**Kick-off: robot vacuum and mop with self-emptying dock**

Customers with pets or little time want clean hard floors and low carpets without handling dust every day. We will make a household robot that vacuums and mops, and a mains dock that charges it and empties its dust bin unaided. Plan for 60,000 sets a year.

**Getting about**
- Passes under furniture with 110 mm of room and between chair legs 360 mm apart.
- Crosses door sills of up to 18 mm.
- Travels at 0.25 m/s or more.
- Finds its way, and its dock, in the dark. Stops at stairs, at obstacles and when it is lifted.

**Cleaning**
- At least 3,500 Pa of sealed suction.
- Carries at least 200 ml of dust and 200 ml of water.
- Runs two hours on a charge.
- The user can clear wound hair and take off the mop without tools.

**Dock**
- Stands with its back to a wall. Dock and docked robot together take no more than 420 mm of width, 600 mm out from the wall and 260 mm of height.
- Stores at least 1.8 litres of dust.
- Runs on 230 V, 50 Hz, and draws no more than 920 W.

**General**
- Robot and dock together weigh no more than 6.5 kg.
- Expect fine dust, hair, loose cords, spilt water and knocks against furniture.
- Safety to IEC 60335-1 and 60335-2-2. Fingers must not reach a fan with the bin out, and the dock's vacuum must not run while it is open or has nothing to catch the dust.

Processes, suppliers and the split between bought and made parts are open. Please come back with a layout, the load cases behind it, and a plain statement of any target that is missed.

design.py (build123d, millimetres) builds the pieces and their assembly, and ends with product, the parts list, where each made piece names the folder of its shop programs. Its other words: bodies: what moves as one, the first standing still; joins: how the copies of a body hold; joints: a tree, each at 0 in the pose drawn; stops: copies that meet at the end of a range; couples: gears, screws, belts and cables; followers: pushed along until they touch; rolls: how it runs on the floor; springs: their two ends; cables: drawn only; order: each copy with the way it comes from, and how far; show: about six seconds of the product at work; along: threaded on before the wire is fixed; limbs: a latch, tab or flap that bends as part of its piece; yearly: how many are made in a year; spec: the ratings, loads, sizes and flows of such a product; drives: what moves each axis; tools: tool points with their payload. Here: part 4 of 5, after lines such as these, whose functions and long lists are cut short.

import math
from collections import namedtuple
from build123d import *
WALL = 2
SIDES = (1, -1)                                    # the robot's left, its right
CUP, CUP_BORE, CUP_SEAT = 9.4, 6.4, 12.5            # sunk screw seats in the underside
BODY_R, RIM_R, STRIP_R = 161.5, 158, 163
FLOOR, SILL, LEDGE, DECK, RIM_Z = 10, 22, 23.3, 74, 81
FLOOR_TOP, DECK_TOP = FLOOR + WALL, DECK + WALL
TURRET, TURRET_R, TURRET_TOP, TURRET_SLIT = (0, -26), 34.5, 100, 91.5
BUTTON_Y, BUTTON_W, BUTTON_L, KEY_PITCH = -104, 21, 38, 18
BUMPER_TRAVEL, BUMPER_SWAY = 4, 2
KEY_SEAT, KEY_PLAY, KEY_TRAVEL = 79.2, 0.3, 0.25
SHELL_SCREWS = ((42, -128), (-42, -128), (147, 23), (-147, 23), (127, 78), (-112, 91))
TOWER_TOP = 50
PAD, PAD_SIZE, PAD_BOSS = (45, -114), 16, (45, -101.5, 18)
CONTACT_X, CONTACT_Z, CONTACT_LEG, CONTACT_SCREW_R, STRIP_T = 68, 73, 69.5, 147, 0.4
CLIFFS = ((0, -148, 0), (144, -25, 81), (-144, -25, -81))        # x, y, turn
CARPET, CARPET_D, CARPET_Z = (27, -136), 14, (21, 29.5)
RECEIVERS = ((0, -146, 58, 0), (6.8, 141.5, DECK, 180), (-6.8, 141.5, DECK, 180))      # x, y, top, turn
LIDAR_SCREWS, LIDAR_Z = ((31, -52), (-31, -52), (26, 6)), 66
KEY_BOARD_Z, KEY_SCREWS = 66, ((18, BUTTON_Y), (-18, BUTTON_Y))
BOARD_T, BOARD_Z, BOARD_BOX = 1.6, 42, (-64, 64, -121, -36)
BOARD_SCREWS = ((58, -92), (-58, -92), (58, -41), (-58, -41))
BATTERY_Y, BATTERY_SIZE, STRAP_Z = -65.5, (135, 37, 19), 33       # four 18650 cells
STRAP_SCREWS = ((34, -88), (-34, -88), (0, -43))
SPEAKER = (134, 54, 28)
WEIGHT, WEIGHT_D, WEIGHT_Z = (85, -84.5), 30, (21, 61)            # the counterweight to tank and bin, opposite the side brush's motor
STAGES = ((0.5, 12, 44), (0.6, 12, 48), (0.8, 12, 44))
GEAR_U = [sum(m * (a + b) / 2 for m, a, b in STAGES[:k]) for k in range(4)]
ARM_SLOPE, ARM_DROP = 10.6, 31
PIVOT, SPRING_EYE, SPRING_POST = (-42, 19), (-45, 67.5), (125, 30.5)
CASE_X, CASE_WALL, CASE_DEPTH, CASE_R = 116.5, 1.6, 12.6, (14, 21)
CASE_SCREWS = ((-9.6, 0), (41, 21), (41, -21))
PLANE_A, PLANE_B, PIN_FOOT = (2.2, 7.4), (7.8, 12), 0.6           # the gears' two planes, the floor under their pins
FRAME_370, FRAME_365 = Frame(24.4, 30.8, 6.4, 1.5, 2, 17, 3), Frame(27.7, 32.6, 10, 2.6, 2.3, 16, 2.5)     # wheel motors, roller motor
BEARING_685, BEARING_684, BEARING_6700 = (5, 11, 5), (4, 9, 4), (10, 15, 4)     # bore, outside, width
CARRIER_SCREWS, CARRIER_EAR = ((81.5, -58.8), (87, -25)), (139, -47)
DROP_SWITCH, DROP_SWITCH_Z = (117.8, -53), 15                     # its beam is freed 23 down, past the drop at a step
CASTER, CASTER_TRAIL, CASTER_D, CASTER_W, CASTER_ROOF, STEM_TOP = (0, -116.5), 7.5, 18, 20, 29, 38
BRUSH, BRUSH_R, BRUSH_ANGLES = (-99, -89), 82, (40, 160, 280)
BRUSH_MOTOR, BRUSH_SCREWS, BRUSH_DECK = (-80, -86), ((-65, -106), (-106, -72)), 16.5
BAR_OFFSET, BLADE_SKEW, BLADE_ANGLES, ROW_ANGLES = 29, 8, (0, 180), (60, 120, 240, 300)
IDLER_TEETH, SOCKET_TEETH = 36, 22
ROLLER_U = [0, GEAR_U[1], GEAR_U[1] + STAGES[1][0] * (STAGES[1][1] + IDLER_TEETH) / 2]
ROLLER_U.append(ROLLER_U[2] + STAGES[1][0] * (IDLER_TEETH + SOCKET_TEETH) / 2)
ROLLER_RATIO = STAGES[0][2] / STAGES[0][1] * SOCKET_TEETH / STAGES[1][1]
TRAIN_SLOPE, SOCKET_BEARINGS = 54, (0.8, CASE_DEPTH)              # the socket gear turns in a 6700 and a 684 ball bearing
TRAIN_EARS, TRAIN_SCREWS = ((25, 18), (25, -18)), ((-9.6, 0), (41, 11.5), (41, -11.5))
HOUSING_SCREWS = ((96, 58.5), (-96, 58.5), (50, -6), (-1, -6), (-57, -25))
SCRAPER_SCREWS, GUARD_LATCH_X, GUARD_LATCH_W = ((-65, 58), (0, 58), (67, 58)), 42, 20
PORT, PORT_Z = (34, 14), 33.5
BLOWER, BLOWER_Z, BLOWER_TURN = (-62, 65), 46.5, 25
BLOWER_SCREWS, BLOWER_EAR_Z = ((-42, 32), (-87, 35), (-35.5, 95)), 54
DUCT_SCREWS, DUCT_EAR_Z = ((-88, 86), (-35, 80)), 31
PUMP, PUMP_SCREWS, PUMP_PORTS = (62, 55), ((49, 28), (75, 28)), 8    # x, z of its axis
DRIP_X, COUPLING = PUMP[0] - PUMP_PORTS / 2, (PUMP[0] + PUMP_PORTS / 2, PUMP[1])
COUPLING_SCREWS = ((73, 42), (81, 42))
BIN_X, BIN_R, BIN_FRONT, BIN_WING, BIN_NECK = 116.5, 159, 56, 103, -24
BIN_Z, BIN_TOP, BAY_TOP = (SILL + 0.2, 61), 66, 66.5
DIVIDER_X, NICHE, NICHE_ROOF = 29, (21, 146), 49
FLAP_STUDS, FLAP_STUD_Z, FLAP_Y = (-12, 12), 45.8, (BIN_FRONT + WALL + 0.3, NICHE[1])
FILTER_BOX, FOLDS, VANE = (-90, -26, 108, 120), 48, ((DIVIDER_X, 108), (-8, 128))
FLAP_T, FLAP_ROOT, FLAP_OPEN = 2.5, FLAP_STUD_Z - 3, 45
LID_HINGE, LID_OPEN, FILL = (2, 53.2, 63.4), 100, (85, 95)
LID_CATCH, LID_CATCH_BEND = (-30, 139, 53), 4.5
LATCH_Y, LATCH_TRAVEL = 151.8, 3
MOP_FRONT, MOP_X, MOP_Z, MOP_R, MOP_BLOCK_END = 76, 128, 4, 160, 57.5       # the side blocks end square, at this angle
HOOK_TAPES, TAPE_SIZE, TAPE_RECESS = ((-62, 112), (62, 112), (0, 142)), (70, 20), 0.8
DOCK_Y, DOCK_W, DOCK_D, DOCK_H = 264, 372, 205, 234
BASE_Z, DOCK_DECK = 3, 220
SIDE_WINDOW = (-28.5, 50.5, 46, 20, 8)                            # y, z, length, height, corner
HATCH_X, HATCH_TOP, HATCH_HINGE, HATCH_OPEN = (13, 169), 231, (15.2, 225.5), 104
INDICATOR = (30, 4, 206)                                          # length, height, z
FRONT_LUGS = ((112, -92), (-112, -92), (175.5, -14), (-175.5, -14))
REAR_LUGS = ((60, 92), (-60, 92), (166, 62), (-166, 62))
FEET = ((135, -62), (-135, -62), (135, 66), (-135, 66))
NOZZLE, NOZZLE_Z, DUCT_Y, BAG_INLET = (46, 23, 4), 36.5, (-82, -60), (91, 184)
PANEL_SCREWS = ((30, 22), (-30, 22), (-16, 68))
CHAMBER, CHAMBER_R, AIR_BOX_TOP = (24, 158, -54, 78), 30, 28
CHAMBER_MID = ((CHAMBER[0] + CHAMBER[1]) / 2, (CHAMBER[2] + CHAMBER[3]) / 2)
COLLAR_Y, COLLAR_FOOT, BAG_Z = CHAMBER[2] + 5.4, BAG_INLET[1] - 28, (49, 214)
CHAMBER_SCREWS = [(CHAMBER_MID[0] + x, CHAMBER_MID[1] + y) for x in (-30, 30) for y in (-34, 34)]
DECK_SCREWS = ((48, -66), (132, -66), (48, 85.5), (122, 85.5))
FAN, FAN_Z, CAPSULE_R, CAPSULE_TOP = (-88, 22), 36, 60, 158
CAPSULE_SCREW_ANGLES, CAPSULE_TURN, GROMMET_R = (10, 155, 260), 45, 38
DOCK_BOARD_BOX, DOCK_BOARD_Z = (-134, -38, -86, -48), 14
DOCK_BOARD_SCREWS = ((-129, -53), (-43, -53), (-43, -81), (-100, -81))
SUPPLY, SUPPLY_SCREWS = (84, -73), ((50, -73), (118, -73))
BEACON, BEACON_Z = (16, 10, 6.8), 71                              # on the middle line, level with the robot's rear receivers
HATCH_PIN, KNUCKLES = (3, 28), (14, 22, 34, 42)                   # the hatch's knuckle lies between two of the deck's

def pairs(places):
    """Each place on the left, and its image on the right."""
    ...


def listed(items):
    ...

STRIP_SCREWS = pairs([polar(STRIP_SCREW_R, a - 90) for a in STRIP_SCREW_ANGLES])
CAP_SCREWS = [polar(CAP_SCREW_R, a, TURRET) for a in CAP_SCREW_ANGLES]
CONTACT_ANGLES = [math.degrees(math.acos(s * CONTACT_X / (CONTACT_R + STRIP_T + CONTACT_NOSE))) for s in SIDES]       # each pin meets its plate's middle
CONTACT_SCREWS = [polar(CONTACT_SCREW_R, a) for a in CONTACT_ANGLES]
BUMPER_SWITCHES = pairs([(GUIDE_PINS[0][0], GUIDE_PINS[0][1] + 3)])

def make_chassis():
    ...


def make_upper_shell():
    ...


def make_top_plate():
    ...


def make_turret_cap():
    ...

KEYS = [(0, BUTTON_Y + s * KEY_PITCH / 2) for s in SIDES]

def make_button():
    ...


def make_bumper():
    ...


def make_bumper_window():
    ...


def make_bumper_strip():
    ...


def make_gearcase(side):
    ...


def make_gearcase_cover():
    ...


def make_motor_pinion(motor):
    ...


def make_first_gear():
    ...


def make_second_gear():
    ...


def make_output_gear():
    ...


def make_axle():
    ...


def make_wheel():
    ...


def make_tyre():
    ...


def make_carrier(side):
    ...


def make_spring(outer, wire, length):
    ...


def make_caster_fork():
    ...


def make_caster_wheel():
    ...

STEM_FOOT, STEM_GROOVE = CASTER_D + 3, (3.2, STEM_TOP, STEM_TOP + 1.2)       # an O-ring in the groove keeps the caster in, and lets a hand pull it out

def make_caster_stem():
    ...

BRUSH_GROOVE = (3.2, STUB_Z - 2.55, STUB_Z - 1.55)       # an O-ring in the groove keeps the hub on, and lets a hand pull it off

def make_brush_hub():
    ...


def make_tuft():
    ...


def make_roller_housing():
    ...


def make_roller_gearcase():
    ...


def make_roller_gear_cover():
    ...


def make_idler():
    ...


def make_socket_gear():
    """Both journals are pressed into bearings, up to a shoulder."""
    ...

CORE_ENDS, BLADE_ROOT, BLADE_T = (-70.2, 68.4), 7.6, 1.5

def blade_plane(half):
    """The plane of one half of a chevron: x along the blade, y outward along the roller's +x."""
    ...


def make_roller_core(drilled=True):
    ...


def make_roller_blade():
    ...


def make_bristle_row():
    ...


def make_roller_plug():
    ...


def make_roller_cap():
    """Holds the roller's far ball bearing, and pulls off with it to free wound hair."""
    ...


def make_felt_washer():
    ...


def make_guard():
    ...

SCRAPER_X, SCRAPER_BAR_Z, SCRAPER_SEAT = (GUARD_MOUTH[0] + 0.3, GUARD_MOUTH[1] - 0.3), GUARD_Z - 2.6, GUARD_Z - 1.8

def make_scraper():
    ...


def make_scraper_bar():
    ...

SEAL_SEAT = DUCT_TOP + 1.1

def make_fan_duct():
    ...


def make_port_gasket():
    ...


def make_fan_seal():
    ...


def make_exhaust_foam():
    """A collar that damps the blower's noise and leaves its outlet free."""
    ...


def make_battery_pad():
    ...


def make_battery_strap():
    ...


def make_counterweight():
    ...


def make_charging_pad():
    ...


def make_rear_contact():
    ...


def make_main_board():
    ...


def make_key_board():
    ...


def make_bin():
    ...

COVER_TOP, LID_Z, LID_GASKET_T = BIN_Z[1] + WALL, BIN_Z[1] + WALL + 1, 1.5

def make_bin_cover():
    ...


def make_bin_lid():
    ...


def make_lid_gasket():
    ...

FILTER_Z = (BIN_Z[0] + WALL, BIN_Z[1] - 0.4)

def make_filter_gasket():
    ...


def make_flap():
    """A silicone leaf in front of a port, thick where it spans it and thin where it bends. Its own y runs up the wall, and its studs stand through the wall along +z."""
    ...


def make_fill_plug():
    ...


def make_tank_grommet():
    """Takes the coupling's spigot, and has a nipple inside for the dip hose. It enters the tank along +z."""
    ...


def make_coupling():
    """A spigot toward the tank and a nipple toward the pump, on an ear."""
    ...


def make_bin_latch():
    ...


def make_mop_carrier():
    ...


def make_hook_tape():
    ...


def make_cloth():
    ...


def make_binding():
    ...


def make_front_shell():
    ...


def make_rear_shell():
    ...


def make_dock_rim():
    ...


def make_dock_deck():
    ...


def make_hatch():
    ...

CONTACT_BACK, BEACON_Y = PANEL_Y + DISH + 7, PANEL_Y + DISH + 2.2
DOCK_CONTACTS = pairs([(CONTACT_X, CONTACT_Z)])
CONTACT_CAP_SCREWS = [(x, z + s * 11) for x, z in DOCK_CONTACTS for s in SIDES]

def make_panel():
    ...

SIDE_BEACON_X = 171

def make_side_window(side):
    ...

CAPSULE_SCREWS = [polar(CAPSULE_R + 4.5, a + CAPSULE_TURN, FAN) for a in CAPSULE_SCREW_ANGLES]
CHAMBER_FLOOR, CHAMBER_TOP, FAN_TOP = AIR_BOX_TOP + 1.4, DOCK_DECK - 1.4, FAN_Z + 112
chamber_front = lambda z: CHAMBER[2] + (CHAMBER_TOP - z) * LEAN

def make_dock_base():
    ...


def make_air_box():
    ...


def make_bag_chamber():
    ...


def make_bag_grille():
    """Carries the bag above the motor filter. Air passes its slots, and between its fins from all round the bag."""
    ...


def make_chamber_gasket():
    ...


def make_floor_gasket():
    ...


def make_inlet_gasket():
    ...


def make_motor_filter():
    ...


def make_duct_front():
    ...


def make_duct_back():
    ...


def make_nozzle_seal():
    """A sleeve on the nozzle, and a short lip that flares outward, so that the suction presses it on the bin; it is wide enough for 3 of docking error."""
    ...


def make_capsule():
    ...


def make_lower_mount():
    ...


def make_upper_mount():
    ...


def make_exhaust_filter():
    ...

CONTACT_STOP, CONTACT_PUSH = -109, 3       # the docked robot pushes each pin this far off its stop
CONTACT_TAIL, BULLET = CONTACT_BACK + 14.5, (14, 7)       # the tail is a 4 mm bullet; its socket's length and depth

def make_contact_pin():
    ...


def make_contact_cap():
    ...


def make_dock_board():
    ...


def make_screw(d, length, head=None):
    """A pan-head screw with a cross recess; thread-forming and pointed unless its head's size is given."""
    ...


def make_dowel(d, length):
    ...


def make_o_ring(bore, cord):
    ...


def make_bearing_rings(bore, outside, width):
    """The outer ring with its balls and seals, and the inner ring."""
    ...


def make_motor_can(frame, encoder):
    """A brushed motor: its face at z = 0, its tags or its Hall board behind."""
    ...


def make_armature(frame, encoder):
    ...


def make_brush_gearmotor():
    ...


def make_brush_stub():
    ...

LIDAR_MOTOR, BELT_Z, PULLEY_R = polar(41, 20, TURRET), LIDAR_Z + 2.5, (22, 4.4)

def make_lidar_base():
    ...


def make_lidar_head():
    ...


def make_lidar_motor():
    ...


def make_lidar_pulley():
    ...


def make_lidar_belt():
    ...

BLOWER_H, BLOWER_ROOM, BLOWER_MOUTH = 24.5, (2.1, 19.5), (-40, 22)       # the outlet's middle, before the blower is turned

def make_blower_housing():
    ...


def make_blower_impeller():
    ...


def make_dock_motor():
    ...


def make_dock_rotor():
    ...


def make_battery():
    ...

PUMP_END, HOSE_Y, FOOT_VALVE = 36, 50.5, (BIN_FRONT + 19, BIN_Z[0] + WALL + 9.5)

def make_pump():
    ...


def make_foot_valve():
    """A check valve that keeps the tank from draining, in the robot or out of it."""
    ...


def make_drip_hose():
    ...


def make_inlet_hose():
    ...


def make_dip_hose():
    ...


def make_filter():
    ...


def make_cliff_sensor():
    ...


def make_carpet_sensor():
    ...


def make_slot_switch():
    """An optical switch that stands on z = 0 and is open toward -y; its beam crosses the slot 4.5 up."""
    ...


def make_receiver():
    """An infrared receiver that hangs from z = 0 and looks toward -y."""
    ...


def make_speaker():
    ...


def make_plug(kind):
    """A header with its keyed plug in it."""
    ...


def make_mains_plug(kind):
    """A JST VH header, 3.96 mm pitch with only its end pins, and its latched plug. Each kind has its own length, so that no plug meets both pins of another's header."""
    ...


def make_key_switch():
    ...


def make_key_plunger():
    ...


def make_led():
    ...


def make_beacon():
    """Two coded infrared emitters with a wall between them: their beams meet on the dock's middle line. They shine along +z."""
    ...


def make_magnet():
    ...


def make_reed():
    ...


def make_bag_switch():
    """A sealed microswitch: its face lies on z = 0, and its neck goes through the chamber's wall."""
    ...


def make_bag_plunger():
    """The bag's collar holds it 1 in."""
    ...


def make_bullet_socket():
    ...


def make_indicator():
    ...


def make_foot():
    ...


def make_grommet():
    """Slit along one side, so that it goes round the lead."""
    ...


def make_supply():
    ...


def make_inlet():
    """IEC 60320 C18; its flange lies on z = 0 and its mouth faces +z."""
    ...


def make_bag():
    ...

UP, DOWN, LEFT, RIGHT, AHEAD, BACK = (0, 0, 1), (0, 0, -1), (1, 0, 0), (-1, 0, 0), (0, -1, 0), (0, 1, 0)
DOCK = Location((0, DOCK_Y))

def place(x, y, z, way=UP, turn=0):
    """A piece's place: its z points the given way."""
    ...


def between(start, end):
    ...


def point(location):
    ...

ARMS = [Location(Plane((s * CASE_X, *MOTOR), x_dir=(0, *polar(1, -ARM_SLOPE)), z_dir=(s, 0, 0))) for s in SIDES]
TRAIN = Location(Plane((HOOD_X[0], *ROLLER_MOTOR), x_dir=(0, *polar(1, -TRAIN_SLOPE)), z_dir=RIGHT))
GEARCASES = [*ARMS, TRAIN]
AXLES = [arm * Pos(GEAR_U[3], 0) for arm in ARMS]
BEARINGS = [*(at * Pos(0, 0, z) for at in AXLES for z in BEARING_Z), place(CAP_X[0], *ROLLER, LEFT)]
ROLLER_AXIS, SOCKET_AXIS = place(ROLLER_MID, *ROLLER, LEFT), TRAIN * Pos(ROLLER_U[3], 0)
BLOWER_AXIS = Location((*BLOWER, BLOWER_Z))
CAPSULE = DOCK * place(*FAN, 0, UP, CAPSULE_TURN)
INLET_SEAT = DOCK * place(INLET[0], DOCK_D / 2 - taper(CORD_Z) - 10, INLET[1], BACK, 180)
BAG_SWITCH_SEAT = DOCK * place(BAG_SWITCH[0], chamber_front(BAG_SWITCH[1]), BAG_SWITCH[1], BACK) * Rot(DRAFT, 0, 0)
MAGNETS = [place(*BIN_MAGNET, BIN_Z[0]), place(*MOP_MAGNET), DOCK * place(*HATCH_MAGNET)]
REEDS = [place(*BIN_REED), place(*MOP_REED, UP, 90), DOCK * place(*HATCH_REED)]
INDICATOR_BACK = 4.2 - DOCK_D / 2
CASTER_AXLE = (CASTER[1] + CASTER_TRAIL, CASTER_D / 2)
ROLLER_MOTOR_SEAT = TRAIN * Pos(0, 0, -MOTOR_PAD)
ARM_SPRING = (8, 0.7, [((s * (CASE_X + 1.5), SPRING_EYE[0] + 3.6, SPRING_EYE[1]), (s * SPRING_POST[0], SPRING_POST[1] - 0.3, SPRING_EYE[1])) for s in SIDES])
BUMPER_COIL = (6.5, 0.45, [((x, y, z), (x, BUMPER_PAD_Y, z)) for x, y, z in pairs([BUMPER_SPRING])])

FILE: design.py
LATCH_SPRING = (5, 0.4, [((0, LATCH_Y, NICHE_ROOF + WALL), (0, LATCH_Y, BIN_Z[1] - 1.8))])
CONTACT_SPRING = (7.5, 0.5, [((x, DOCK_Y + CONTACT_BACK, z), (x, DOCK_Y + CONTACT_STOP + CONTACT_PUSH + 1.5, z)) for x, z in DOCK_CONTACTS])


def fitted(spring):
    """A spring's outside diameter, wire and fitted length."""
    return spring[0], spring[1], round(math.dist(*spring[2][0]), 2)


# Screws by the job that they do; each points away from its z
SCREWS = {
    "left carrier": [*(place(x, y, CUP_SEAT, DOWN) for x, y in CARRIER_SCREWS), place(*CARRIER_EAR, LEDGE - WALL, DOWN)],
    "right carrier": [*(place(-x, y, CUP_SEAT, DOWN) for x, y in CARRIER_SCREWS), place(-CARRIER_EAR[0], CARRIER_EAR[1], LEDGE - WALL, DOWN)],
    "roller housing": [place(*at, CUP_SEAT, DOWN) for at in HOUSING_SCREWS],
    "strap": [place(*at, STRAP_Z + WALL) for at in STRAP_SCREWS],
    "side brush": [place(*at, BRUSH_DECK + 12) for at in BRUSH_SCREWS],
    "main board": [place(*at, BOARD_Z + BOARD_T) for at in BOARD_SCREWS],
    "fan duct": [place(*at, DUCT_EAR_Z + WALL) for at in DUCT_SCREWS],
    "blower": [place(*at, BLOWER_EAR_Z + WALL) for at in BLOWER_SCREWS],
    "lidar": [place(*at, LIDAR_Z - WALL, DOWN) for at in LIDAR_SCREWS],
    "shell": [place(*at, TOWER_TOP - WALL, DOWN) for at in SHELL_SCREWS],
    "chamber": [DOCK * place(*at, CHAMBER_FLOOR + WALL) for at in CHAMBER_SCREWS],
    "capsule": [DOCK * place(*at, AIR_BOX_TOP + WALL) for at in CAPSULE_SCREWS],
    "dock board": [DOCK * place(*at, DOCK_BOARD_Z + BOARD_T) for at in DOCK_BOARD_SCREWS],
    "supply": [DOCK * place(*at, DOCK_BOARD_Z + WALL) for at in SUPPLY_SCREWS],
    "duct": [DOCK * place(x, DUCT_Y[0] + WALL, z, BACK) for x, z in PANEL_SCREWS],
    "inlet": [INLET_SEAT * place(s * 20, 0, -WALL, DOWN) for s in SIDES],
    "front shell": [DOCK * place(*at, BASE_Z, DOWN) for at in FRONT_LUGS],
    "rear shell": [DOCK * place(*at, BASE_Z, DOWN) for at in REAR_LUGS],
    "deck": [DOCK * place(*at, DOCK_DECK + WALL) for at in DECK_SCREWS],
    "counterweight": [place(*WEIGHT, WEIGHT_Z[1])],
}
SMALL_SCREWS = {
    "left cover": [ARMS[0] * place(*at, CASE_DEPTH + CASE_WALL) for at in CASE_SCREWS],
    "right cover": [ARMS[1] * place(*at, CASE_DEPTH + CASE_WALL) for at in CASE_SCREWS],
    "roller cover": [TRAIN * place(*at, CASE_DEPTH + CASE_WALL) for at in TRAIN_SCREWS],
    "roller gearcase": [TRAIN * place(*at, CASE_WALL) for at in TRAIN_EARS],
    "scraper": [place(*at, SCRAPER_SEAT, DOWN) for at in SCRAPER_SCREWS],
    "charging pads": [place(x, y, z + STRIP_T) for x, y, z in pairs([PAD_BOSS])],
    "pump": [place(*at, PUMP[1] + 0.6) for at in (*PUMP_SCREWS, *COUPLING_SCREWS)],
    "key board": [place(*at, KEY_BOARD_Z, DOWN) for at in KEY_SCREWS],
    "rear contacts": [place(*at, CONTACT_LEG - STRIP_T, DOWN) for at in CONTACT_SCREWS],
    "turret cap": [place(*at, DECK_TOP + 1.6) for at in CAP_SCREWS],
    "bumper strip": [place(*at, SILL + 1.2, DOWN) for at in STRIP_SCREWS],
    "contact caps": [DOCK * place(x, CONTACT_BACK + 1.8, z, BACK) for x, z in CONTACT_CAP_SCREWS],
}
MOTOR_SCREWS = {name: [arm * place(0, s * FRAME_370.pitch / 2, CASE_WALL) for s in SIDES] for name, arm in zip(("left motor", "right motor"), ARMS)}
ROLLER_MOTOR_SCREWS = {"roller motor": [TRAIN * place(0, s * FRAME_365.pitch / 2, CASE_WALL) for s in SIDES]}

# Plugs on the boards: kind, x, y, turn
MAIN_PLUGS = {
    "left wheel": ("Six-way", 59, -55, 90), "right wheel": ("Six-way", -59, -55, 90), "battery": ("Battery", -46, -41, 0), "lidar": ("Five-way", 35, -41, 0),
    "left drop": ("Three-way", 59, -70, 90), "right drop": ("Three-way", -59, -70, 90), "left cliff": ("Three-way", 59, -82, 90), "right cliff": ("Three-way", -59, -82, 90),
    "left bumper": ("Three-way", 49, -116, 0), "right bumper": ("Three-way", -51, -116, 0), "keys": ("Four-way", -33, -116, 0), "front cliff": ("Three-way", -9, -116, 0),
    "front receiver": ("Four-way", 8, -116, 0), "carpet": ("Four-way", 24, -116, 0), "blower": ("Blower", -18, -41, 0), "rear receiver": ("Four-way", -4, -41, 0),
    "side brush": ("Two-way", -59, -104, 90), "pads": ("Charge", 59, -104, 90), "roller": ("Two-way", -30, -41, 0), "rear contacts": ("Charge", 8, -41, 0),
    "speaker": ("Speaker", 48, -41, 0), "pump": ("Small", 18.5, -41, 0), "presence": ("Three-way", -7, -49, 0),
}
KEY_PLUG = ("Four-way", -14, BUTTON_Y + 14, 0)
DOCK_PLUGS = {
    "supply": ("Charge", -43, -62, 90), "pins": ("Two-way", -43, -72, 90), "indicator": ("Small", -56, -82, 0), "beacons": ("Six-way", -70, -82, 0), "interlock": ("Four-way", -86, -82, 0),
    "mains": ("Mains", -112, -54, 0), "motor": ("Motor", -127, -68, 90), "supply feed": ("Feed", -116, -80, 0),
}
PLUGS = {
    **{name: (kind, place(x, y, BOARD_Z + BOARD_T, UP, turn)) for name, (kind, x, y, turn) in MAIN_PLUGS.items()},
    "key board": (KEY_PLUG[0], place(*KEY_PLUG[1:3], KEY_BOARD_Z - 2.25, RIGHT)),
    **{name: (kind, DOCK * place(x, y, DOCK_BOARD_Z + BOARD_T, UP, turn)) for name, (kind, x, y, turn) in DOCK_PLUGS.items()},
}


def flat(groups):
    return [location for group in groups.values() for location in group]


def plugs(kind):
    return [location for other, location in PLUGS.values() if other == kind]


if __name__ == "__main__":
    screw, small_screw, motor_screw, roller_motor_screw = make_screw(2.9, 9.5), make_screw(2.2, 6.5), make_screw(3, 4, (5.6, 2.4)), make_screw(2.5, 5, (5, 2.1))
    pin, (outer_ring, inner_ring), socket_rings, tail_rings = make_dowel(2, 16), *(make_bearing_rings(*size) for size in (BEARING_685, BEARING_6700, BEARING_684))
    gearcase_cover, pinion, first_gear, second_gear, output_gear = make_gearcase_cover(), make_motor_pinion(FRAME_370), make_first_gear(), make_second_gear(), make_output_gear()
    axle, wheel, tyre, pivot_pin = make_axle(), make_wheel(), make_tyre(), make_dowel(4, 20)
    wheel_motor, wheel_armature = make_motor_can(FRAME_370, True), make_armature(FRAME_370, True)
    arm_spring, bumper_spring, contact_spring = (make_spring(*fitted(s)) for s in (ARM_SPRING, BUMPER_COIL, CONTACT_SPRING))
    tuft, blade, bristles, felt_washer = make_tuft(), make_roller_blade(), make_bristle_row(), make_felt_washer()
    port_gasket, flap, hook_tape, chamber_gasket = make_port_gasket(), make_flap(), make_hook_tape(), make_chamber_gasket()
    charging_pad, rear_contact, contact_pin, contact_cap = make_charging_pad(), make_rear_contact(), make_contact_pin(), make_contact_cap()
    cliff_sensor, slot_switch, receiver, led, foot = make_cliff_sensor(), make_slot_switch(), make_receiver(), make_led(), make_foot()
    key_switch, key_plunger = make_key_switch(), make_key_plunger()
    plug_2, plug_3, plug_4, plug_6, charge_plug, small_plug = (make_plug(kind) for kind in ("Two-way", "Three-way", "Four-way", "Six-way", "Charge", "Small"))
    magnet, reed, hatch_pin, bullet_socket, stem_ring = make_magnet(), make_reed(), make_dowel(*HATCH_PIN), make_bullet_socket(), make_o_ring(3.2, 0.8)
    assembly = Compound(children=[
        Location() * make_chassis(),  # Chassis-1
        Location() * make_upper_shell(),  # Upper shell-1
        Location() * make_top_plate(),  # Top plate-1
        Location(TURRET) * make_turret_cap(),  # Turret cap-1
        Location() * make_button(),  # Button-1
        Location() * make_bumper(),  # Bumper-1
        Location() * make_bumper_window(),  # Bumper window-1
        Location() * make_bumper_strip(),  # Bumper strip-1
        *[between(*ends) * bumper_spring for ends in BUMPER_COIL[2]],  # Bumper spring
        Location() * make_carrier(1),  # Left carrier-1
        Location() * make_carrier(-1),  # Right carrier-1
        ARMS[0] * make_gearcase(1),  # Left gearcase-1
        ARMS[1] * make_gearcase(-1),  # Right gearcase-1
        *[arm * gearcase_cover for arm in ARMS],  # Gearcase cover
        *[arm * Rot(0, 0, turn) * wheel_motor for arm, turn in zip(ARMS, (0, 180))],  # Wheel motor
        *[arm * wheel_armature for arm in ARMS],  # Wheel armature
        *[arm * pinion for arm in ARMS],  # Motor pinion
        *[case * Pos(GEAR_U[1], 0) * first_gear for case in GEARCASES],  # First gear
        *[arm * Pos(GEAR_U[2], 0) * second_gear for arm in ARMS],  # Second gear
        *[case * Pos(u, 0, PIN_FOOT) * pin for case, row in zip(GEARCASES, (GEAR_U, GEAR_U, ROLLER_U)) for u in row[1:3]],  # Gear pin
        *[at * output_gear for at in AXLES],  # Output gear
        *[at * axle for at in AXLES],  # Axle
        *[at * outer_ring for at in BEARINGS],  # Bearing outer ring
        *[at * inner_ring for at in BEARINGS],  # Bearing inner ring
        *[at * Rot(0, 0, s * (ARM_SLOPE - 90)) * wheel for at, s in zip(AXLES, SIDES)],  # Wheel
        *[at * Rot(0, 0, s * (ARM_SLOPE - 90)) * tyre for at, s in zip(AXLES, SIDES)],  # Tyre
        *[place(s * (CASE_X - 3.6), *PIVOT, (s, 0, 0)) * pivot_pin for s in SIDES],  # Pivot pin
        *[between(*ends) * arm_spring for ends in ARM_SPRING[2]],  # Arm spring
        Location(CASTER) * make_caster_fork(),  # Caster fork-1
        Location(CASTER) * make_caster_stem(),  # Caster stem-1
        *[place(*at, sum(groove[1:]) / 2) * stem_ring for at, groove in ((CASTER, STEM_GROOVE), (BRUSH, BRUSH_GROOVE))],  # Stem ring
        place(0, *CASTER_AXLE, LEFT) * make_caster_wheel(),  # Caster wheel-1
        place(-14, *CASTER_AXLE, LEFT) * make_dowel(2, 28),  # Caster axle-1
        Location() * make_brush_gearmotor(),  # Brush gearmotor-1
        place(*BRUSH, 0, UP, BRUSH_ANGLES[0]) * make_brush_stub(),  # Brush output-1
        place(*BRUSH, 0, UP, BRUSH_ANGLES[0]) * make_brush_hub(),  # Brush hub-1
        *[place(*BRUSH, 0, UP, a) * tuft for a in BRUSH_ANGLES],  # Tuft
        Location() * make_roller_housing(),  # Roller housing-1
        TRAIN * make_roller_gearcase(),  # Roller gearcase-1
        TRAIN * make_roller_gear_cover(),  # Roller gear cover-1
        ROLLER_MOTOR_SEAT * make_motor_can(FRAME_365, False),  # Roller motor-1
        ROLLER_MOTOR_SEAT * make_armature(FRAME_365, False),  # Roller armature-1
        TRAIN * make_motor_pinion(FRAME_365),  # Roller pinion-1
        TRAIN * Pos(ROLLER_U[2], 0) * make_idler(),  # Idler-1
        SOCKET_AXIS * make_socket_gear(),  # Socket gear-1
        SOCKET_AXIS * Pos(0, 0, SOCKET_BEARINGS[0]) * socket_rings[0],  # Socket outer ring-1
        SOCKET_AXIS * Pos(0, 0, SOCKET_BEARINGS[0]) * socket_rings[1],  # Socket inner ring-1
        SOCKET_AXIS * Pos(0, 0, SOCKET_BEARINGS[1]) * tail_rings[0],  # Tail outer ring-1
        SOCKET_AXIS * Pos(0, 0, SOCKET_BEARINGS[1]) * tail_rings[1],  # Tail inner ring-1
        ROLLER_AXIS * make_roller_core(),  # Roller core-1
        *[ROLLER_AXIS * Rot(0, 0, a) * blade_plane(half).location * Pos(0, 0, -BLADE_T / 2) * blade for a in BLADE_ANGLES for half in SIDES],  # Roller blade
        *[ROLLER_AXIS * Rot(0, 0, a) * bristles for a in ROW_ANGLES],  # Bristle row
        ROLLER_AXIS * make_roller_plug(),  # Roller plug-1
        *[ROLLER_AXIS * Pos(0, 0, z) * felt_washer for z in (CORE_ENDS[0] - 1, CORE_ENDS[1] + 1.6)],  # Felt washer
        Location() * make_roller_cap(),  # Roller cap-1
        Location() * make_guard(),  # Guard-1
        Location() * make_scraper(),  # Scraper-1
        Location() * make_scraper_bar(),  # Scraper bar-1
        Location() * make_fan_duct(),  # Fan duct-1
        *[place(x, y - 2, PORT_Z, BACK) * port_gasket for x, y in ((0, BIN_FRONT), (BLOWER[0], BIN_WING))],  # Port gasket
        place(*BLOWER, SEAL_SEAT) * make_fan_seal(),  # Fan seal-1
        BLOWER_AXIS * make_blower_housing(),  # Blower housing-1
        BLOWER_AXIS * make_blower_impeller(),  # Blower impeller-1
        BLOWER_AXIS * Rot(0, 0, BLOWER_TURN) * place(*BLOWER_MOUTH, sum(BLOWER_ROOM) / 2, RIGHT) * make_exhaust_foam(),  # Exhaust foam-1
        Location() * make_pump(),  # Pump-1
        Location() * make_coupling(),  # Coupling-1
        Location() * make_inlet_hose(),  # Inlet hose-1
        Location() * make_drip_hose(),  # Drip hose-1
        place(0, BATTERY_Y, FLOOR_TOP) * make_battery(),  # Battery-1
        place(0, BATTERY_Y - 3, STRAP_Z - 3) * make_battery_pad(),  # Battery pad-1
        Location() * make_battery_strap(),  # Battery strap-1
        Location(WEIGHT) * make_counterweight(),  # Counterweight-1
        place(0, 0, BOARD_Z) * make_main_board(),  # Main board-1
        place(0, 0, KEY_BOARD_Z) * make_key_board(),  # Key board-1
        *[place(*at, KEY_BOARD_Z + BOARD_T) * key_switch for at in KEYS],  # Key switch
        *[place(*at, KEY_BOARD_Z + BOARD_T) * key_plunger for at in KEYS],  # Key plunger
        Location() * make_lidar_base(),  # Lidar base-1
        place(*TURRET, 0, UP, 20) * make_lidar_head(),  # Lidar head-1
        Location(LIDAR_MOTOR) * make_lidar_motor(),  # Lidar motor-1
        Location(LIDAR_MOTOR) * make_lidar_pulley(),  # Lidar pulley-1
        place(0, 0, BELT_Z - 0.6) * make_lidar_belt(),  # Lidar belt-1
        *[place(x, y, 0, UP, turn) * cliff_sensor for x, y, turn in CLIFFS],  # Cliff sensor
        Location(CARPET) * make_carpet_sensor(),  # Carpet sensor-1
        *[place(*at, LEDGE + 2.5) * slot_switch for at in BUMPER_SWITCHES],  # Bumper switch

        *[place(*at, DROP_SWITCH_Z, UP, 180) * slot_switch for at in pairs([DROP_SWITCH])],  # Drop switch
        *[place(x, y, top, UP, turn) * receiver for x, y, top, turn in RECEIVERS],  # Receiver
        Location(SPEAKER) * make_speaker(),  # Speaker-1
        *[Location(at) * charging_pad for at in pairs([PAD])],  # Charging pad
        *[Rot(0, 0, a - 90) * rear_contact for a in CONTACT_ANGLES],  # Rear contact
        Location() * make_bin(),  # Bin-1
        Location() * make_bin_cover(),  # Bin cover-1
        Location() * make_bin_lid(),  # Bin lid-1
        place(LID_HINGE[0] - 14, *LID_HINGE[1:], LEFT) * make_dowel(2, 28),  # Lid pin-1
        place(0, 0, LID_Z - LID_GASKET_T) * make_lid_gasket(),  # Lid gasket-1
        *[place(0, y, 0, AHEAD) * flap for y in FLAP_Y],  # Flap
        place(sum(FILTER_BOX[:2]) / 2, BIN_WING + WALL, sum(FILTER_Z) / 2, BACK) * make_filter_gasket(),  # Filter gasket-1
        Location() * make_filter(),  # Filter-1
        place(*FILL, COVER_TOP, UP, -90) * make_fill_plug(),  # Fill plug-1
        place(COUPLING[0], BIN_FRONT, COUPLING[1], BACK) * make_tank_grommet(),  # Tank grommet-1
        Location() * make_dip_hose(),  # Dip hose-1
        place(COUPLING[0], *FOOT_VALVE) * make_foot_valve(),  # Foot valve-1
        Location() * make_bin_latch(),  # Bin latch-1
        between(*LATCH_SPRING[2][0]) * make_spring(*fitted(LATCH_SPRING)),  # Latch spring-1
        Location() * make_mop_carrier(),  # Mop carrier-1
        *[place(*at, MOP_Z + TAPE_RECESS - 1) * hook_tape for at in HOOK_TAPES],  # Hook tape
        Location() * make_cloth(),  # Mop cloth-1
        Location() * make_binding(),  # Binding-1
        *[at * magnet for at in MAGNETS],  # Magnet
        *[at * reed for at in REEDS],  # Reed switch
        DOCK * make_dock_base(),  # Dock base-1
        *[DOCK * place(*at, BASE_Z) * foot for at in FEET],  # Foot
        DOCK * make_front_shell(),  # Front shell-1
        DOCK * make_rear_shell(),  # Rear shell-1
        DOCK * make_dock_rim(),  # Dock rim-1
        DOCK * make_dock_deck(),  # Dock deck-1
        DOCK * make_hatch(),  # Hatch-1
        *[DOCK * place(HATCH_HINGE[0], s * KNUCKLES[0], HATCH_HINGE[1], (0, s, 0)) * hatch_pin for s in SIDES],  # Hatch pin
        DOCK * make_panel(),  # Panel-1
        DOCK * make_side_window(1),  # Left window-1
        DOCK * make_side_window(-1),  # Right window-1
        *[DOCK * place(x, CONTACT_TAIL, z, AHEAD) * contact_pin for x, z in DOCK_CONTACTS],  # Contact pin
        *[DOCK * place(x, CONTACT_TAIL - BULLET[1], z, BACK) * bullet_socket for x, z in DOCK_CONTACTS],  # Bullet socket
        *[between(*ends) * contact_spring for ends in CONTACT_SPRING[2]],  # Contact spring
        *[DOCK * place(x, CONTACT_BACK, z, BACK) * contact_cap for x, z in DOCK_CONTACTS],  # Contact cap
        DOCK * place(0, BEACON_Y + BEACON[2], BEACON_Z, AHEAD) * make_beacon(),  # Front beacon-1
        *[DOCK * place(s * (SIDE_BEACON_X - 1), *SIDE_WINDOW[:2], (s, 0, 0)) * led for s in SIDES],  # Side beacon
        DOCK * place(0, INDICATOR_BACK, INDICATOR[2], AHEAD) * make_indicator(),  # Indicator-1
        DOCK * make_duct_front(),  # Duct front-1
        DOCK * make_duct_back(),  # Duct back-1
        DOCK * make_nozzle_seal(),  # Nozzle seal-1
        DOCK * make_air_box(),  # Air box-1
        DOCK * make_bag_chamber(),  # Bag chamber-1
        DOCK * place(*CHAMBER_MID, AIR_BOX_TOP) * make_floor_gasket(),  # Floor gasket-1
        *[DOCK * place(0, 0, z) * chamber_gasket for z in (CHAMBER_TOP, HATCH_TOP - WALL - 2)],  # Chamber gasket
        DOCK * place(BAG_INLET[0], chamber_front(BAG_INLET[1]) + 2.2, BAG_INLET[1], BACK) * make_inlet_gasket(),  # Inlet gasket-1
        DOCK * place(*CHAMBER_MID, CHAMBER_FLOOR + WALL) * make_motor_filter(),  # Motor filter-1
        DOCK * Location(CHAMBER_MID) * make_bag_grille(),  # Bag grille-1
        DOCK * make_bag(),  # Bag-1
        BAG_SWITCH_SEAT * make_bag_switch(),  # Bag switch-1
        BAG_SWITCH_SEAT * make_bag_plunger(),  # Bag plunger-1
        DOCK * Location(FAN) * make_lower_mount(),  # Lower mount-1
        CAPSULE * place(0, 0, FAN_Z, UP, 90) * make_dock_motor(),  # Dock motor-1
        DOCK * place(*FAN, FAN_Z) * make_dock_rotor(),  # Dock rotor-1
        DOCK * Location(FAN) * make_upper_mount(),  # Upper mount-1
        CAPSULE * make_capsule(),  # Capsule-1
        CAPSULE * place(0, -GROMMET_R, CAPSULE_TOP) * make_grommet(),  # Grommet-1
        CAPSULE * place(0, CAPSULE_R, 105, BACK) * make_exhaust_filter(),  # Exhaust filter-1
        DOCK * place(0, 0, DOCK_BOARD_Z) * make_dock_board(),  # Dock board-1
        DOCK * place(0, 0, DOCK_BOARD_Z) * make_supply(),  # Supply-1
        INLET_SEAT * make_inlet(),  # Mains inlet-1
        *[at * plug_2 for at in plugs("Two-way")],  # Two-way plug
        *[at * plug_3 for at in plugs("Three-way")],  # Three-way plug
        *[at * plug_4 for at in plugs("Four-way")],  # Four-way plug
        plugs("Five-way")[0] * make_plug("Five-way"),  # Five-way plug-1
        *[at * plug_6 for at in plugs("Six-way")],  # Six-way plug
        *[at * charge_plug for at in plugs("Charge")],  # Charge plug
        plugs("Blower")[0] * make_plug("Blower"),  # Blower plug-1
        plugs("Battery")[0] * make_plug("Battery"),  # Battery plug-1
        *[at * small_plug for at in plugs("Small")],  # Small plug
        plugs("Speaker")[0] * make_plug("Speaker"),  # Speaker plug-1
        plugs("Mains")[0] * make_mains_plug("Mains"),  # Mains plug-1
        plugs("Motor")[0] * make_mains_plug("Motor"),  # Motor plug-1
        plugs("Feed")[0] * make_mains_plug("Feed"),  # Feed plug-1
        *[at * screw for at in flat(SCREWS)],  # Screw
        *[at * small_screw for at in flat(SMALL_SCREWS)],  # Small screw
        *[at * motor_screw for at in flat(MOTOR_SCREWS)],  # Motor screw
        *[at * roller_motor_screw for at in flat(ROLLER_MOTOR_SCREWS)],  # Roller motor screw
    ])


# ---- The product
WHITE, GREY, DARK, BLACK, NATURAL = "white plastic", "#a9abad plastic", "#3a3b3d plastic", "black plastic", "#efece2 plastic"
MADE = {
    ("PC-ABS V0", WHITE): ["Chassis"],
    ("ABS", WHITE): ["Upper shell", "Top plate", "Turret cap", "Bumper", "Roller housing", "Guard", "Scraper bar", "Mop carrier"],
    ("PC-ABS", WHITE): ["Left carrier", "Right carrier"],
    ("ABS", GREY): ["Bumper strip"],
    ("ABS", DARK): ["Wheel", "Caster fork", "Roller core", "Fan duct", "Battery strap"],
    ("ABS V0", WHITE): ["Dock base", "Front shell", "Rear shell", "Dock deck", "Hatch"],
    ("ABS V0", GREY): ["Air box", "Bag chamber", "Capsule", "Duct front", "Duct back", "Contact cap", "Bag grille"],
    ("PC-ABS", DARK): ["Left gearcase", "Right gearcase", "Gearcase cover", "Roller gearcase", "Roller gear cover"],
    ("PC", "#c4a196 plastic"): ["Button"],
    ("PC", BLACK): ["Bumper window"],
    ("ABS", "#8d9094 plastic"): ["Bin", "Bin cover", "Bin lid"],
    ("PC V0", BLACK): ["Panel", "Left window", "Right window"],
    ("PC V0", "#5c6875 clear plastic"): ["Dock rim"],
    ("acetal (POM)", NATURAL): ["Motor pinion", "Roller pinion", "First gear", "Second gear", "Output gear", "Idler", "Socket gear", "Roller cap", "Coupling"],
    ("acetal (POM)", GREY): ["Bin latch"],
    ("acetal (POM)", BLACK): ["Caster wheel"],
    ("PA6", BLACK): ["Brush hub", "Roller plug"],
    ("TPE", "black rubber"): ["Tyre", "Scraper"],
    ("silicone", "grey rubber"): ["Flap", "Fill plug", "Tank grommet"],
    ("silicone", "black rubber"): ["Nozzle seal"],
    ("rubber NR", "black rubber"): ["Roller blade", "Lower mount", "Upper mount"],
    ("foam", "dark grey foam"): ["Port gasket", "Fan seal", "Exhaust foam", "Battery pad", "Lid gasket", "Filter gasket", "Floor gasket", "Chamber gasket", "Inlet gasket", "Motor filter", "Exhaust filter"],
    ("felt", "grey felt"): ["Felt washer"],
    ("fabric", "#c3c8cb fabric"): ["Mop cloth", "Hook tape"],
    ("cold-heading steel C10C", "nickel"): ["Axle", "Caster stem"],
    ("mild steel S235", "zinc steel"): ["Counterweight"],
    ("brass C260", "nickel"): ["Contact pin", "Charging pad", "Rear contact"],
    ("stainless steel 304", "stainless steel"): ["Arm spring", "Bumper spring", "Latch spring", "Contact spring"],
    ("FR4", "green plastic"): ["Main board", "Key board", "Dock board"],
}
STANDARD = {
    "Screw": "TAPPING 2.9x9.5", "Small screw": "TAPPING 2.2x6.5", "Motor screw": "ISO7045 M3x4", "Roller motor screw": "ISO7045 M2.5x5", "Gear pin": "ISO2338 2x16",
    "Bearing outer ring": "BEARING 685", "Bearing inner ring": "BEARING 685", "Tail outer ring": "BEARING 684", "Tail inner ring": "BEARING 684",
    "Side beacon": "LED 5", "Foot": "FOOT 10x3", "Stem ring": "ORING 3.2x0.8", "Magnet": "MAGNET 6x3",
}
# What is sold as a unit, and its pieces: finish, material, grams
UNITS = {
    "DC motor 370, 12 V 4 W 5400 rpm, knurled shaft, with Hall encoder": {"Wheel motor": ("zinc steel", "steel", 38), "Wheel armature": ("copper", "steel", 18)},
    "DC motor 365, 12 V 8 W 8000 rpm, knurled shaft": {"Roller motor": ("zinc steel", "steel", 40), "Roller armature": ("copper", "steel", 20)},
    "ball bearing 6700-2RS, 10 x 15 x 4": {"Socket outer ring": ("steel", "steel", 1.3), "Socket inner ring": ("steel", "steel", 0.6)},
    "side brush gear motor, 12 V 1.5 W 160 rpm, with grooved output": {"Brush gearmotor": (BLACK, "ABS", 42), "Brush output": (NATURAL, "acetal (POM)", 4)},
    "brushless blower motor with driver, 14.4 V 28 W 24500 rpm 4000 Pa": {"Blower housing": (BLACK, "ABS", 95), "Blower impeller": (NATURAL, "PA6", 35)},
    "360 degree laser distance sensor, 5 V 1.5 W": {"Lidar base": (BLACK, "ABS", 75), "Lidar head": (BLACK, "ABS", 65)},
    "DC motor 300 with pulley, 5 V 0.5 W": {"Lidar motor": ("zinc steel", "steel", 20), "Lidar pulley": (NATURAL, "acetal (POM)", 2)},
    "vacuum blower, motor with fan, 230 V 900 W 26 kPa, with thermal cut-out": {"Dock motor": ("zinc steel", "steel", 680), "Dock rotor": ("aluminium", "steel", 320)},
    "tactile switch 6 x 6 x 5": {"Key switch": (BLACK, "PA6", 0.3), "Key plunger": (BLACK, "PA6", 0.1)},
    "knurled dowel pin 4 x 20": {"Pivot pin": ("zinc steel", "steel", 2)},
    "knurled dowel pin 3 x 28": {"Hatch pin": ("zinc steel", "steel", 1.5)},
    "knurled dowel pin 2 x 28": {"Caster axle": ("zinc steel", "steel", 0.7)},
    "knurled dowel pin 2 x 28, stainless": {"Lid pin": ("stainless steel", "stainless steel 304", 0.7)},
    "square rubber belt 1.2 x 160": {"Lidar belt": ("black rubber", "rubber", 0.3)},
    "diaphragm pump 5 V 0.8 W, 30 ml/min": {"Pump": (NATURAL, "ABS", 14)},
    "lithium-ion pack 4S1P 18650, 14.4 V 3500 mAh, with protection and thermistor": {"Battery": ("blue plastic", "PVC", 210)},
    "enclosed mains power supply 230 V to 20 V 1 A 20 W": {"Supply": (BLACK, "PC", 65)},
    "mains inlet IEC 60320 C18": {"Mains inlet": (BLACK, "PA6", 12)},
    "infrared cliff sensor 3.3 V": {"Cliff sensor": (BLACK, "PC", 4)},
    "ultrasonic carpet sensor 3.3 V, with a 1.25 mm header": {"Carpet sensor": (BLACK, "ABS", 4)},
    "slotted optical switch 3.3 V": {"Bumper switch": (BLACK, "PC", 0.6), "Drop switch": (BLACK, "PC", 0.6)},
    "infrared receiver 38 kHz 3.3 V": {"Receiver": (BLACK, "PC", 0.8)},
    "infrared beacon, two LEDs 940 nm 20 mA in a divided hood": {"Front beacon": (BLACK, "PC", 1)},
    "reed switch 14 x 3 x 3, 50 V 0.5 A": {"Reed switch": (BLACK, "PA6", 0.3)},
    "sealed microswitch 30 V 0.1 A": {"Bag switch": (BLACK, "PA6", 0.7), "Bag plunger": (NATURAL, "acetal (POM)", 0.1)},
    "insulated crimp socket for a 4 mm bullet, 10 A": {"Bullet socket": ("red plastic", "PVC", 0.6)},
    "loudspeaker 21 mm, 8 ohm 1 W": {"Speaker": (BLACK, "steel", 4)},
    "LED light bar 30 x 4, white 20 mA": {"Indicator": ("grey plastic", "PC", 1)},
    "JST PH header and plug, 2 ways": {"Two-way plug": (NATURAL, "PA6", 0.2)},
    "JST PH header and plug, 3 ways": {"Three-way plug": (NATURAL, "PA6", 0.3)},
    "JST PH header and plug, 4 ways": {"Four-way plug": (NATURAL, "PA6", 0.4)},
    "JST PH header and plug, 5 ways": {"Five-way plug": (NATURAL, "PA6", 0.5)},
    "JST PH header and plug, 6 ways": {"Six-way plug": (NATURAL, "PA6", 0.6)},
    "JST XH header and plug, 2 ways, 3 A": {"Charge plug": (NATURAL, "PA6", 0.4)},
    "JST XH header and plug, 4 ways, 3 A": {"Blower plug": (NATURAL, "PA6", 0.7)},
    "JST XH header and plug, 5 ways, 3 A": {"Battery plug": (NATURAL, "PA6", 0.9)},
    "JST ZH header and plug, 2 ways, 1 A": {"Small plug": (NATURAL, "PA6", 0.1)},
    "Molex PicoBlade header and plug, 2 ways, 1 A": {"Speaker plug": (NATURAL, "PA6", 0.1)},
    "JST VH header and plug, 5 ways with end pins only, 250 V 10 A": {"Mains plug": (NATURAL, "PA6", 2.3)},
    "JST VH header and plug, 4 ways with end pins only, 250 V 10 A": {"Motor plug": (NATURAL, "PA6", 1.9)},
    "JST VH header and plug, 3 ways with end pins only, 250 V 10 A": {"Feed plug": (NATURAL, "PA6", 1.5)},
    "pleated filter H11, 64 x 36 x 12": {"Filter": (WHITE, "paper", 8)},
    "fleece dust bag 2 l with collar": {"Bag": ("white fabric", "fabric", 24)},
    "silicone hose 5 x 3, 80 long": {"Drip hose": ("white rubber", "silicone", 1.2)},
    "silicone hose 5 x 3, 30 long": {"Dip hose": ("white rubber", "silicone", 0.4)},
    "silicone hose 5 x 3, 14 long": {"Inlet hose": ("white rubber", "silicone", 0.2)},
    "check valve for 3 mm hose, opens at 20 mbar": {"Foot valve": (NATURAL, "PP", 0.4)},
    "split rubber grommet 4.5 for a 15 mm hole": {"Grommet": ("black rubber", "rubber", 1.2)},
    "keder binding tape with a 3 mm bead, 256 long": {"Binding": ("#93a2bd fabric", "fabric", 3)},
    "nylon bristle tuft, 0.15 filaments": {"Tuft": ("#8f9092 plastic", "PA6", 0.3)},
    "nylon strip brush, 0.15 filaments": {"Bristle row": (DARK, "PA6", 1.5)},
}
PIECES = {name: {"folder": name.lower().replace(" ", "_"), "material": material, "finish": finish} for (material, finish), names in MADE.items() for name in names}
PIECES |= {name: {"bought": size} for name, size in STANDARD.items()}
PIECES |= {name: {"bought": unit, "finish": finish, "material": material, "grams": grams} for unit, parts in UNITS.items() for name, (finish, material, grams) in parts.items()}
for name, frame, thread_pitch in (("Wheel motor", FRAME_370, 0.5), ("Roller motor", FRAME_365, 0.45)):
    PIECES[name]["threads"] = [{"male": False, "d": frame.thread, "pitch": thread_pitch, "from": [0, s * frame.pitch / 2, 0], "to": [0, s * frame.pitch / 2, -3.4]} for s in SIDES]
PIECES["Tuft"]["flexible"] = PIECES["Bristle row"]["flexible"] = True


def copies(name, *numbers):
    return [f"{name}-{n}" for n in numbers]


def one(*names):
    return [f"{name}-1" for name in names]


def both(*names):
    return [copy for name in names for copy in copies(name, 1, 2)]


def screws(job):
    """The copies that do a job."""
    name, groups = next(kind for kind in (("Screw", SCREWS), ("Small screw", SMALL_SCREWS), ("Motor screw", MOTOR_SCREWS), ("Roller motor screw", ROLLER_MOTOR_SCREWS)) if job in kind[1])
    before = sum(len(groups[other]) for other in list(groups)[:list(groups).index(job)])
    return copies(name, *range(before + 1, before + len(groups[job]) + 1))


def plug(job):
    kind = PLUGS[job][0]
    number = [other for other in PLUGS if PLUGS[other][0] == kind].index(job) + 1
    return f"{kind} plug-{number}"


def join(how, names, to):
    return [[name, to, how] for name in listed(names)]


def hinge(name, on, at, axis, **more):
    return {"name": name, "type": "hinge", "on": on, "moves": name, "at": list(at), "axis": list(axis), **more}


def slide(name, on, at, axis, travel, **more):
    return {**hinge(name, on, at, axis, range=list(travel), **more), "type": "slide"}


def gears(follows, drive, ratio, *pair):
    return {"follows": follows, "drive": drive, "ratio": -ratio, "between": list(pair)}


def put(names, way=None, travel=30, **more):
    return {"put": listed(names), **({"from": list(way), "travel": travel} if way else {}), **more}


def unit(name, steps, way=None, travel=30, **more):
    """A group that is built aside, and the step that puts it in."""
    return [{"group": name, "steps": steps}, put(f"@{name}", way, travel, **more)]


HANDS = (("left", 1, 1), ("right", -1, 2))       # name, side, number of its copies
gear_pins = lambda n: copies("Gear pin", 2 * n - 1, 2 * n)
rings = lambda which, n: copies(f"Bearing {which} ring", 2 * n - 1, 2 * n)
BLADES, BRISTLES, TUFTS = copies("Roller blade", 1, 2, 3, 4), copies("Bristle row", 1, 2, 3, 4), copies("Tuft", 1, 2, 3)
CAP_BEARING = ["Bearing outer ring-5", "Bearing inner ring-5"]
CLIFF_SENSORS, EYES, TAPES, DOCK_FEET = copies("Cliff sensor", 1, 2, 3), copies("Receiver", 1, 2, 3), copies("Hook tape", 1, 2, 3), copies("Foot", 1, 2, 3, 4)

BODIES = {
    "chassis": one("Chassis"),
    "bumper": one("Bumper", "Bumper window", "Bumper strip") + screws("bumper strip"),
    "button": one("Button") + both("Key plunger"),
    "caster": one("Caster fork", "Caster stem", "Stem ring", "Caster axle"),
    "caster wheel": one("Caster wheel"),
    "side brush": one("Brush output", "Brush hub") + ["Stem ring-2"] + TUFTS,
    "roller": one("Socket gear", "Socket inner ring", "Tail inner ring", "Roller core", "Roller plug") + [CAP_BEARING[1]] + BLADES + BRISTLES + both("Felt washer"),
    "idler": one("Idler"),
    "roller first gear": ["First gear-3"],
    "roller motor": one("Roller armature", "Roller pinion"),
    "lidar": one("Lidar head"),
    "lidar motor": one("Lidar pulley"),
    "blower": one("Blower impeller"),
    "bin": one("Bin", "Bin cover", "Lid pin", "Filter gasket", "Filter", "Fill plug", "Tank grommet", "Dip hose", "Foot valve", "Latch spring", "Magnet") + both("Flap"),
    "bin lid": one("Bin lid", "Lid gasket"),
    "latch": one("Bin latch"),
    "dock": one("Dock base", "Front shell", "Rear shell", "Dock rim", "Dock deck", "Panel", "Left window", "Right window", "Indicator", "Duct front", "Duct back", "Nozzle seal",
                "Air box", "Bag chamber", "Floor gasket", "Chamber gasket", "Inlet gasket", "Motor filter", "Lower mount", "Dock motor", "Upper mount", "Capsule", "Grommet",
                "Exhaust filter", "Dock board", "Supply", "Mains inlet", "Front beacon", "Bag grille", "Bag switch")
    + ["Reed switch-3"] + both("Hatch pin", "Contact spring", "Contact cap", "Side beacon") + DOCK_FEET + [plug(job) for job in DOCK_PLUGS]
    + [s for job in ("chamber", "capsule", "dock board", "supply", "duct", "inlet", "front shell", "rear shell", "deck", "contact caps") for s in screws(job)],
    "hatch": ["Hatch-1", "Chamber gasket-2", "Magnet-3"],
    "dock fan": one("Dock rotor"),
    "bag": one("Bag"),
    "bag plunger": one("Bag plunger"),
}
JOINS = [
    ["Top plate-1", "Upper shell-1", "snap"], ["Bumper window-1", "Bumper-1", "weld"], *join("press", one("Caster stem", "Caster axle"), "Caster fork-1"),
    *join("glue", TUFTS, "Brush hub-1"), ["Stem ring-2", "Brush output-1", "snap"], ["Brush hub-1", "Stem ring-2", "snap"], *join("glue", BLADES + one("Felt washer"), "Roller core-1"), *join("press", BRISTLES, "Roller core-1"), ["Roller plug-1", "Roller core-1", "glue"], ["Felt washer-2", "Roller plug-1", "glue"],
    ["Roller pinion-1", "Roller armature-1", "press"], *join("press", gear_pins(3) + one("Socket outer ring"), "Roller gearcase-1"), ["Tail outer ring-1", "Roller gear cover-1", "press"],
    *join("press", one("Socket inner ring", "Tail inner ring"), "Socket gear-1"), [CAP_BEARING[0], "Roller cap-1", "press"], [CAP_BEARING[1], "Roller plug-1", "press"], ["Guard-1", "Roller housing-1", "snap"],
    ["Port gasket-1", "Roller housing-1", "glue"], *join("glue", ["Port gasket-2", "Fan seal-1"], "Fan duct-1"), ["Exhaust foam-1", "Blower housing-1", "glue"],
    *join("press", one("Inlet hose", "Drip hose"), "Pump-1"), ["Inlet hose-1", "Coupling-1", "press"], ["Battery pad-1", "Battery strap-1", "glue"],
    ["Lidar motor-1", "Lidar base-1", "press"],
    *join("snap", CLIFF_SENSORS, "Chassis-1"), *join("glue", both("Bumper switch") + one("Carpet sensor", "Speaker"), "Chassis-1"),
    *join("glue", EYES, "Upper shell-1"), *join("solder", both("Key switch") + [plug("key board")], "Key board-1"),
    *join("solder", [plug(job) for job in MAIN_PLUGS], "Main board-1"), *join("solder", [plug(job) for job in DOCK_PLUGS], "Dock board-1"),
    ["Bin cover-1", "Bin-1", "weld"], ["Lid pin-1", "Bin cover-1", "press"], ["Lid gasket-1", "Bin lid-1", "glue"], *join("snap", both("Flap") + one("Tank grommet"), "Bin-1"),
    ["Fill plug-1", "Bin cover-1", "snap"], *join("press", one("Tank grommet", "Foot valve"), "Dip hose-1"), ["Filter gasket-1", "Bin-1", "glue"], ["Mop carrier-1", "Chassis-1", "snap"],
    *join("glue", TAPES, "Mop carrier-1"), ["Binding-1", "Mop cloth-1", "sew"], ["Binding-1", "Mop carrier-1", "press"],       # behind its binding the cloth clings to the tapes' hooks
    *([f"Magnet-{n}", seat, "glue"] for n, seat in enumerate(one("Bin", "Mop carrier", "Hatch"), 1)), *join("glue", both("Reed switch"), "Chassis-1"),
    *join("glue", ["Reed switch-3", "Bag switch-1"], "Bag chamber-1"),
    *join("glue", DOCK_FEET, "Dock base-1"), ["Air box-1", "Dock base-1", "weld"], ["Duct back-1", "Duct front-1", "weld"], ["Nozzle seal-1", "Duct front-1", "press"],
    *join("weld", one("Panel", "Left window", "Right window"), "Front shell-1"), ["Front beacon-1", "Panel-1", "glue"], ["Dock deck-1", "Rear shell-1", "snap"],
    ["Side beacon-1", "Left window-1", "glue"], ["Side beacon-2", "Right window-1", "glue"], ["Indicator-1", "Dock rim-1", "glue"], *join("press", both("Hatch pin"), "Dock deck-1"),
    ["Chamber gasket-2", "Hatch-1", "glue"], *join("glue", one("Chamber gasket", "Inlet gasket"), "Bag chamber-1"), ["Floor gasket-1", "Air box-1", "glue"], ["Exhaust filter-1", "Capsule-1", "glue"],
    ["Grommet-1", "Capsule-1", "snap"], ["Motor filter-1", "Bag chamber-1", "press"], ["Bag grille-1", "Bag chamber-1", "rests"],
]
DOCK_AWAY, BAG_LIFT = 300, 200
JOINTS = [
    slide("bumper", "chassis", (0, -BODY_R, SILL), BACK, (0, BUMPER_TRAVEL)),       # each side also goes back alone, swaying the ends by 2
    slide("button", "chassis", (0, BUTTON_Y, RIM_Z), DOWN, (-KEY_PLAY, KEY_TRAVEL)),       # it rests on both switches and rocks to press one
    hinge("caster", "chassis", (*CASTER, STEM_TOP), UP),
    hinge("caster wheel", "caster", (0, *CASTER_AXLE), LEFT),
    hinge("side brush", "chassis", (*BRUSH, BRUSH_DECK), UP),
    hinge("roller", "chassis", point(ROLLER_AXIS), LEFT),       # it turns with the wheels, and throws the dirt back at the scraper
    *(hinge(name, "chassis", point(TRAIN * Pos(u, 0, PLANE_B[0])), LEFT) for name, u in zip(("roller motor", "roller first gear", "idler"), ROLLER_U)),
    hinge("lidar", "chassis", (*TURRET, LIDAR_Z), UP),
    hinge("lidar motor", "chassis", (*LIDAR_MOTOR, LIDAR_Z), UP),
    hinge("blower", "chassis", point(BLOWER_AXIS), DOWN),
    slide("bin", "chassis", (0, BIN_WING, SILL), BACK, (0, 120), comes_out=True, after={"dock": DOCK_AWAY, "latch": LATCH_TRAVEL}),
    hinge("bin lid", "bin", LID_HINGE, LEFT, range=[0, LID_OPEN], after={"dock": DOCK_AWAY, "latch": LATCH_TRAVEL, "bin": 120, "lid catch": LID_CATCH_BEND}),
    slide("latch", "bin", (0, LATCH_Y, BIN_Z[1]), DOWN, (0, LATCH_TRAVEL)),
    slide("dock", "chassis", (0, DOCK_Y, 0), BACK, (0, DOCK_AWAY), comes_out=True),       # the dock stands free on the floor, and the robot drives off
    hinge("hatch", "dock", (HATCH_HINGE[0], DOCK_Y, HATCH_HINGE[1]), AHEAD, range=[0, HATCH_OPEN], holds_by="hand"),
    slide("bag", "dock", (BAG_INLET[0], DOCK_Y + COLLAR_Y, BAG_INLET[1]), UP, (0, BAG_LIFT), comes_out=True, holds_by="hand", after={"hatch": HATCH_OPEN}),
    slide("bag plunger", "dock", point(BAG_SWITCH_SEAT), [round(v, 4) for v in Plane(BAG_SWITCH_SEAT).z_dir], (0, 1), after={"hatch": HATCH_OPEN, "bag": BAG_LIFT}),
    hinge("dock fan", "dock", (FAN[0], DOCK_Y + FAN[1], FAN_Z), DOWN),
]
# The blower opens the inlet flap and draws the emptying flap shut; the dock opens both, and draws its air in past the roller. The lid's own pull bends its catch.
LIMBS = [
    *({"name": name, "of": f"Flap-{n}", "box": [[-20, 20, -FLAP_T - 1], [20, FLAP_ROOT, 1]], "at": [0, y + 0.5, FLAP_ROOT], "axis": list(LEFT), "range": [0, FLAP_OPEN]}
      for n, name, y in zip((1, 2), ("inlet flap", "emptying flap"), FLAP_Y)),
    {"name": "lid catch", "of": "Bin lid-1", "box": [[LID_CATCH[0] - 6, LID_CATCH[1] - 3, LID_CATCH[2] - 3], [LID_CATCH[0] + 6, LID_CATCH[1], LID_Z - 0.2]],
     "at": [LID_CATCH[0], LID_CATCH[1] - 1.7, LID_Z - 0.2], "axis": list(RIGHT), "range": [0, LID_CATCH_BEND]},
]
COUPLES = [
    gears("idler", "roller", SOCKET_TEETH / IDLER_TEETH, "Idler-1", "Socket gear-1"),
    gears("roller first gear", "idler", IDLER_TEETH / STAGES[1][1], "First gear-3", "Idler-1"),
    gears("roller motor", "roller first gear", STAGES[0][2] / STAGES[0][1], "Roller pinion-1", "First gear-3"),
    {"follows": "lidar motor", "drive": "lidar", "between": one("Lidar pulley", "Lidar head"), "belt": "Lidar belt-1"},
]

STOPS = [
    {"joint": "bumper", "at": 0, "between": one("Bumper strip", "Chassis")}, {"joint": "bumper", "at": BUMPER_TRAVEL, "between": one("Bumper", "Chassis")},
    {"joint": "button", "at": -KEY_PLAY, "between": one("Button", "Top plate")}, {"joint": "button", "at": KEY_TRAVEL, "between": one("Key plunger", "Key board")},
    {"joint": "latch", "at": 0, "between": one("Bin latch", "Bin cover")}, {"joint": "latch", "at": LATCH_TRAVEL, "between": one("Bin latch", "Bin")},
    {"joint": "bin", "at": 0, "between": one("Bin", "Chassis")}, {"joint": "bag", "at": 0, "between": one("Bag", "Bag grille")},
    {"joint": "bin lid", "at": 0, "between": one("Lid gasket", "Bin cover")}, {"joint": "bin lid", "at": LID_OPEN, "between": one("Bin lid", "Bin")},
    *({"joint": "hatch", "at": at, "between": one("Hatch", "Dock deck")} for at in (0, HATCH_OPEN)),
]
DRIVES = [
    {"joint": "roller", "by": one("Roller motor", "Roller armature"), "rated": 0.05, "peak": 0.2, "speed": round(8000 * 6 / ROLLER_RATIO)},
    {"joint": "side brush", "by": one("Brush gearmotor", "Brush output"), "rated": 0.03, "peak": 0.12, "speed": 960},
    {"joint": "lidar", "by": one("Lidar motor", "Lidar pulley"), "rated": 0.004, "peak": 0.012, "speed": 1980},
    {"joint": "blower", "by": one("Blower housing", "Blower impeller"), "rated": 0.009, "peak": 0.02, "speed": 24500 * 6},
    {"joint": "dock fan", "by": one("Dock motor", "Dock rotor"), "rated": 0.16, "peak": 0.5, "speed": 210000},
]
SPRINGS = [{"copy": "Latch spring-1", "from": ["bin", LATCH_SPRING[2][0][0]], "to": ["latch", LATCH_SPRING[2][0][1]]}]
